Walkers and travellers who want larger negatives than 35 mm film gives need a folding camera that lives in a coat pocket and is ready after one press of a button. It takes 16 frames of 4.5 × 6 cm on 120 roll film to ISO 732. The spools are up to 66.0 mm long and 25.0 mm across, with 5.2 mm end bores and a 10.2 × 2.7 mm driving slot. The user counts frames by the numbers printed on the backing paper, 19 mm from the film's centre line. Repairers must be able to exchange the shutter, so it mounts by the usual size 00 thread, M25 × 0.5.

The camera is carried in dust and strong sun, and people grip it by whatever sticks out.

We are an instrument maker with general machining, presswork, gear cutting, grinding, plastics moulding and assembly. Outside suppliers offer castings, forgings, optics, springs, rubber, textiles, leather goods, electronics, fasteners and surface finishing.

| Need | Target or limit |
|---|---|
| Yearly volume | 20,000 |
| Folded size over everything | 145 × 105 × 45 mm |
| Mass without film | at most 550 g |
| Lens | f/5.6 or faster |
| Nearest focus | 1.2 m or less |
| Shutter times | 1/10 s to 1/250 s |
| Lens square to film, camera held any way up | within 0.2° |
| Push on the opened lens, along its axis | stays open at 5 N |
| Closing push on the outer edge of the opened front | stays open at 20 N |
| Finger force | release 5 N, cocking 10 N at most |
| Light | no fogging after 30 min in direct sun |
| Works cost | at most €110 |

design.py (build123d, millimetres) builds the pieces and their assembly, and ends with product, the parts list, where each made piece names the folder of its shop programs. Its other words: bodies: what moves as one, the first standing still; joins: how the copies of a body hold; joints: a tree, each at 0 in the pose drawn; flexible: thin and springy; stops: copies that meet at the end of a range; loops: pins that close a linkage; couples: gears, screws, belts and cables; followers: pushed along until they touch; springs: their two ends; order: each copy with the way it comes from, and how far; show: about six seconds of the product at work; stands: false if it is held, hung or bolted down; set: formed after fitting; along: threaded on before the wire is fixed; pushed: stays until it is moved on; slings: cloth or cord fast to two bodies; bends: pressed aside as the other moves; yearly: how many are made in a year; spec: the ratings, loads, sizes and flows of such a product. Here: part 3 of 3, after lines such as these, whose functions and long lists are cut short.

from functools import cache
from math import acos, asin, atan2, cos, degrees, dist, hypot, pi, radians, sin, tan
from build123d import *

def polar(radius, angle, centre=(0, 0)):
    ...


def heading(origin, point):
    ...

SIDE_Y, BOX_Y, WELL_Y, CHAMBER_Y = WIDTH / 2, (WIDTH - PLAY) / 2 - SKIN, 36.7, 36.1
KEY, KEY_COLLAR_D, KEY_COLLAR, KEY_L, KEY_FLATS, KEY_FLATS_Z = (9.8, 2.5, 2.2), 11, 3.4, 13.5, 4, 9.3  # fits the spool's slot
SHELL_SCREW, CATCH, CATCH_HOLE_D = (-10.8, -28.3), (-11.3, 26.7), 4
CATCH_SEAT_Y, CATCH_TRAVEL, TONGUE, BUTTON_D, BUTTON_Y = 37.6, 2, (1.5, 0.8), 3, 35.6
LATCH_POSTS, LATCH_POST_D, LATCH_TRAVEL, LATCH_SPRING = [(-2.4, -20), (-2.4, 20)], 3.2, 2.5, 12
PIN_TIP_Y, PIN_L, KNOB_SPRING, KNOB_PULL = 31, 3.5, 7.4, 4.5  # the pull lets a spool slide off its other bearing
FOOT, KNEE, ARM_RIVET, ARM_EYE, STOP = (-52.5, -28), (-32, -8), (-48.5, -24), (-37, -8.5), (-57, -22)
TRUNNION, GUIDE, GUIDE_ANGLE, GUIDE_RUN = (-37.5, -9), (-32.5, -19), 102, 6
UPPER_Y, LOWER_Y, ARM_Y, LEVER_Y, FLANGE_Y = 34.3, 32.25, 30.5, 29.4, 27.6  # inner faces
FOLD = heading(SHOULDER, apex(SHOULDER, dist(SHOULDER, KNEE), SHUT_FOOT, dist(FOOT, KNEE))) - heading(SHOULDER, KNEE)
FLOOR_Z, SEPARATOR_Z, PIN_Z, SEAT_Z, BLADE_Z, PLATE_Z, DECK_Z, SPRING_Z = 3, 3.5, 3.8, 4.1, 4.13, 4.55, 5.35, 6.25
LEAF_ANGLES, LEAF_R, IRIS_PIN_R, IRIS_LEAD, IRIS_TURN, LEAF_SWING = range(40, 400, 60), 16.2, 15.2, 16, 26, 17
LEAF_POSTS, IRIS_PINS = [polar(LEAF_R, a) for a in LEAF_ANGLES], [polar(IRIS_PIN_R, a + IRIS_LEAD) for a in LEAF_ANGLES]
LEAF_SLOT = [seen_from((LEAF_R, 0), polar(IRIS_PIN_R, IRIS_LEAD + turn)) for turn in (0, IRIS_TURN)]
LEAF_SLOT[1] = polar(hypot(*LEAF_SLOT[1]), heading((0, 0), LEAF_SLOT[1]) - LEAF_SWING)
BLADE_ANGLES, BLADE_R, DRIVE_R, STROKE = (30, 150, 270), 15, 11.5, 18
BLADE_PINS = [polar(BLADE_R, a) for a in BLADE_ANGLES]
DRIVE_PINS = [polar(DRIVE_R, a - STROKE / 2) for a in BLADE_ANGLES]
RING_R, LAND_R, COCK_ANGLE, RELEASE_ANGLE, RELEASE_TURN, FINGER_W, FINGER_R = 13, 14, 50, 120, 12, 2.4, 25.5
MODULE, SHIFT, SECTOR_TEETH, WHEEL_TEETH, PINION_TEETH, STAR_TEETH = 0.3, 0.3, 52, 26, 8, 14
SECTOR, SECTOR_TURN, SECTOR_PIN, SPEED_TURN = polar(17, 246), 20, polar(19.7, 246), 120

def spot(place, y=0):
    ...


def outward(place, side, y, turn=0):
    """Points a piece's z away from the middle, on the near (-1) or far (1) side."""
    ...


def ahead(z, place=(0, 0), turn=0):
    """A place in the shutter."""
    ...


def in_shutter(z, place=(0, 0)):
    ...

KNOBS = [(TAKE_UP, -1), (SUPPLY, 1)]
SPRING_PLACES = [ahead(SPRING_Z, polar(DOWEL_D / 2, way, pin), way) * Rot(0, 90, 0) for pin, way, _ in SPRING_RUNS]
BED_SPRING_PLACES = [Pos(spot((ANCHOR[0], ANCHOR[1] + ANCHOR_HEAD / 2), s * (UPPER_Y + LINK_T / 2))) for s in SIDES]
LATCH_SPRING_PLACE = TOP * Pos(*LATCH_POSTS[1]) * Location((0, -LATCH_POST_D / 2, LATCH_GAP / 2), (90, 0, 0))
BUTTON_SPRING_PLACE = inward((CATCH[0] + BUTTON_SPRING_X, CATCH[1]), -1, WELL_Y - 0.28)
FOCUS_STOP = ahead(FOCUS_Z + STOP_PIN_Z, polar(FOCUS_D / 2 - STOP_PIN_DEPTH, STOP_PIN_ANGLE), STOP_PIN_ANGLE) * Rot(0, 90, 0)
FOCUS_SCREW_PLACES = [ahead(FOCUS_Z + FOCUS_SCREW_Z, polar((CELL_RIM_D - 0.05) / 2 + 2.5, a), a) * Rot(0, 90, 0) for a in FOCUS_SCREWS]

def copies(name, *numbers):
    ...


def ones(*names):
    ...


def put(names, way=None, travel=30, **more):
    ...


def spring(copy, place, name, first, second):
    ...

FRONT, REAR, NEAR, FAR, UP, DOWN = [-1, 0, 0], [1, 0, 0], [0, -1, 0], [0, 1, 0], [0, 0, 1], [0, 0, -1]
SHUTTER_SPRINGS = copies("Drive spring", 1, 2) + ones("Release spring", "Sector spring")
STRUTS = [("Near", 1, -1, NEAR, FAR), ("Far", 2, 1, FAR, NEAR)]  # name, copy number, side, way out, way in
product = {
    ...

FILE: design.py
    "loops": [
        *[{"between": [f"knee {n}", "bed"], "at": spot(FOOT, side * LOWER_Y), "axis": NEAR} for _, n, side, *_ in STRUTS],
        {"between": ["knee 2", "standard"], "at": spot(TRUNNION, ARM_Y), "axis": NEAR},
        *[{"type": "slot", "between": [f"strut {n}", "standard"], "at": spot(GUIDE, side * LEVER_Y), "axis": NEAR, "along": list(Plane.XZ.from_local_coords(polar(1, GUIDE_ANGLE)))}
          for _, n, side, *_ in STRUTS],
        *[{"type": "slot", "between": [f"leaf {n}", "aperture"], "at": in_shutter(FLOOR_Z, IRIS_PINS[n - 1]), "axis": FRONT,
           "along": list(ahead(0, turn=a + heading(*LEAF_SLOT)).x_axis.direction)} for n, a in enumerate(LEAF_ANGLES, 1)],
        *[{"type": "slot", "between": [f"blade {n}", "opener"], "at": in_shutter(BLADE_Z, drive), "axis": FRONT, "along": list(ahead(0, turn=heading(pivot, drive)).x_axis.direction)}
          for n, (pivot, drive) in enumerate(zip(BLADE_PINS, DRIVE_PINS), 1)]],

    "couples": [
        {"follows": "wheel", "drive": "sector", "ratio": -SECTOR_TEETH / PINION_TEETH, "between": ["Pinion-1", "Sector-1"]},
        {"follows": "star", "drive": "wheel", "ratio": -WHEEL_TEETH / PINION_TEETH, "between": ["Pinion-2", "Retard wheel-1"]}],
    "followers": [
        {"joint": "sector", "between": ["Sector-1", "Closing ring-1", "Speed ring-1"], "toward": 1},
        {"joint": "pallet", "between": ones("Pallet", "Star wheel"), "pushed": True}],
    "stops": [
        *[{"joint": "strut 1", "at": 0, "between": [f"Stop eccentric-{n}", f"{name} bracket-1"]} for name, n, *_ in STRUTS],
        {"joint": "strut 1", "at": FOLD, "between": ones("Bed", "Inner box")}],
    "bends": [["One-way spring-1", "Inner box-1"]],
    "slings": [["Bellows-1", "frame", "standard"]],

    "springs": [
        *[spring(f"Bed spring-{n}", place, "bed", "frame", f"strut {n}") for n, place in enumerate(BED_SPRING_PLACES, 1)],
        *[spring(f"Knob spring-{n}", outward(*at, PIN_TIP_Y + PIN_L), "knob", f"knob {n}", "frame") for n, at in enumerate(KNOBS, 1)],
        spring("Latch spring-1", LATCH_SPRING_PLACE, "latch", "frame", "latch"),
        spring("Button spring-1", BUTTON_SPRING_PLACE, "button", "frame", "catch"),
        *[spring(*ends, "standard") for ends in zip(SHUTTER_SPRINGS, SPRING_PLACES, ("drive", "drive", "release", "sector"), ("opener", "closer", "release", "sector"))]],
    "order": [
        put("Inner box-1"),
        *[put([f"Stop stud-{n}", f"Spring anchor-{n}"], path=[[0, -10 * side, 0], [-30, 0, 0]]) for _, n, side, *_ in STRUTS],
        put(copies("Well seal", 1, 2), FRONT),
        put(copies("Roller", 1, 2), REAR), put(copies("Roller axle", 1, 2), NEAR, 80),

        put("Winding key-1", path=[[0, -11, 0], [30, 0, 0]]),
        put("One-way spring-1", FAR), put("Winding knob-1", FAR), put("Set screw-1", REAR),
        put("Spool cup-1", NEAR),
        *[step for _, n, side, out, way_in in STRUTS for step in (
            put(f"Knob bush-{n}", path=[[0, -10 * side, 0], [30, 0, 0]]), put(f"Spool knob-{n}", out), put(f"Knob spring-{n}", way_in), put(f"Spool pin-{n}", way_in))],
        put("Bellows-1", FRONT, 50), put("Bellows plate-1", REAR, 60),
        *[{"group": f"lower link {n}", "steps": [put(f"Erecting arm-{n}"), put(f"Stop eccentric-{n}", way_in), put(f"{name} lower link-1", out), put(f"Arm rivet-{n}", way_in)]}
          for name, n, _, out, way_in in STRUTS],
        {"group": "linkage", "steps": [put("Lens board-1"), *[put(names, out) for name, n, _, out, _ in STRUTS for names in (
            copies("Pivot stud", n + 2, n + 4), f"Guide lever-{n}", f"@lower link {n}", f"Knee washer-{n}", f"{name} upper link-1", f"Knee pin-{n}")]]},
        put("@linkage", FRONT, 40), put("Pivot stud-1", NEAR), put("Pivot stud-2", FAR),
        put("Bed spring-1", FAR, 3), put("Bed spring-2", NEAR, 3),
        {"group": "catch", "steps": [put("Catch bar-1"), put("Button spring-1", NEAR)]},
        put("@catch", turn={"at": spot(CATCH, -WELL_Y), "axis": UP, "angle": 6}, path=[[0, 1.2, 0], [-70, 0, 0]]),
        {"group": "shell", "steps": [put("Front shell-1"), put("Hinge leaf-1", DOWN), put("Latch slide-1", UP), put("Latch spring-1", UP), put("Latch bar-1", UP), put(copies("Screw", 3, 4), DOWN, 5),
                                     put("Light seal-1", UP, 5), put("Light seal-2", DOWN, 5)]},
        put("@shell", FRONT, 80), put("Screw-1", NEAR), put("Screw-2", FAR), put("Button-1", FAR),
        {"group": "bed", "steps": [put("Bed-1"), put(ones("Bed plate", "Near bracket", "Far bracket"), UP), put("Bed cover-1", DOWN)]},
        put("@bed", path=[[-7, 0, 0], [0, 0, -40]]),
        *[step for _, n, side, out, _ in STRUTS for step in (put(f"Bed pin-{n}", path=[[0, -14 * side, 0], [-70, 0, 0]]), put(f"Foot rivet-{n}", out))],
        *[{"group": name, "steps": [put(first), put(pins, way)]} for name, first, pins, way in (
            ("aperture", "Aperture ring-1", copies("Short pin", *range(1, 7)), FRONT), ("opener", "Opening ring-1", copies("Drive pin", 1, 2, 3), REAR),
            ("closer", "Closing ring-1", copies("Blade pin", 1, 2, 3), REAR), ("release", "Release lever-1", "Short pin-7", REAR),
            ("wheel", "Pinion-1", "Retard wheel-1", REAR), ("star", "Pinion-2", "Star wheel-1", FRONT), ("front cell", "Front cell-1", "Front glass-1", REAR),
            ("rear cell", "Rear cell-1", "Rear glass-1", REAR), ("focus ring", "Focus ring-1", "Short pin-8", list(FOCUS_STOP.z_axis.direction)))],
        {"group": "shutter", "steps": [
            put("Shutter case-1"),
            *[put(names, FRONT) for names in (
                *[copies("Iris leaf", n, n + 3) for n in (1, 2, 3)], "Separator-1", *copies("Shutter blade", 1, 2, 3), "Mechanism plate-1",
                SHUTTER_SPRINGS, "@wheel", "@star", "@opener", "@closer", "Pallet-1", "Sector-1", "@release", "Bridge-1")],
            put(copies("Case screw", 1, 2, 3), REAR), put("@aperture", REAR),
            *[put(names, FRONT) for names in (*ones("Speed ring", "Speed felt", "Cover plate", "Front retainer", "Middle glass"), "@front cell", "@focus ring")],
            *[put(f"Focus screw-{n}", list(place.z_axis.direction)) for n, place in enumerate(FOCUS_SCREW_PLACES, 1)]]},
        put("Aperture felt-1", FRONT, 50), put("@shutter", FRONT, 50), put("Retaining ring-1", REAR, 60), put("@rear cell", REAR, 60),
        *[put(f"Spool-{n}", path=[[0, side * (KEY[2] + 0.2), 0], [30, 0, side * 8.5]], aside={f"{name}-{n}": [0, side * KNOB_PULL, 0] for name in ("Spool knob", "Spool pin")})
          for n, (_, side) in enumerate(KNOBS, 1)],
        {"group": "back", "steps": [put("Back-1"), put("Hinge leaf-2", DOWN), put("Latch stud-1", UP), put("Red window-1", FRONT), put("Pressure plate-1", FRONT),
                                    put(copies("Plate rivet", 1, 2), REAR), put("Back cover-1", REAR), put("Back side cover-1", NEAR), put("Back side cover-2", FAR)]},
        put("@back", REAR, aside={"Latch slide-1": [0, LATCH_TRAVEL, 0]}), put("Hinge pin-1", FAR, 60),
        put("Near cover-1", NEAR), put("Far cover-1", FAR), put("Upper cover-1", FRONT), put("Lower cover-1", path=[[-1, 0, -1], [0, 0, -30]]),
        put("Finder shim-1", FAR), put("Finder base-1", FAR), put(copies("Finder screw", 1, 2), FAR), put(ones("Front sight", "Rear sight"), FAR), put(copies("Friction washer", 1, 2, 3, 4), FAR),
        put(copies("Finder rivet", 1, 3), UP, 5), put(copies("Finder rivet", 2, 4), DOWN, 5)],
    "spec": {"grams": 450,
             "work": [{"drive": "strut 1", "by": "hand", "out": "bed", "travel": 90}, {"drive": "aperture", "by": "finger", "out": "leaf 1", "travel": LEAF_SWING}],
             "loads": [{"joint": "release", "newtons": 5}, {"joint": "opener", "newtons": 10}]},
    "show": [
        {"move": {"focus": 200, "speed": SPEED_TURN / 3, "aperture": IRIS_TURN / 2}, "seconds": 0.8},
        {"move": {"release": RELEASE_TURN}, "seconds": 0.3},
        {"move": {"opener": STROKE, "closer": 0}, "seconds": 0.3},
        {"move": {"opener": STROKE, "closer": STROKE}, "seconds": 0.6},
        {"move": {"winder": 360, "focus": 0, "catch": CATCH_TRAVEL}, "seconds": 0.8},
        {"move": {"strut 1": FOLD}, "seconds": 1.6},
        {"move": {"catch": 0}, "seconds": 0.3},
        {"move": {"catch": CATCH_TRAVEL}, "seconds": 0.3},
        {"move": {"strut 1": 0}, "seconds": 1.2}],
}
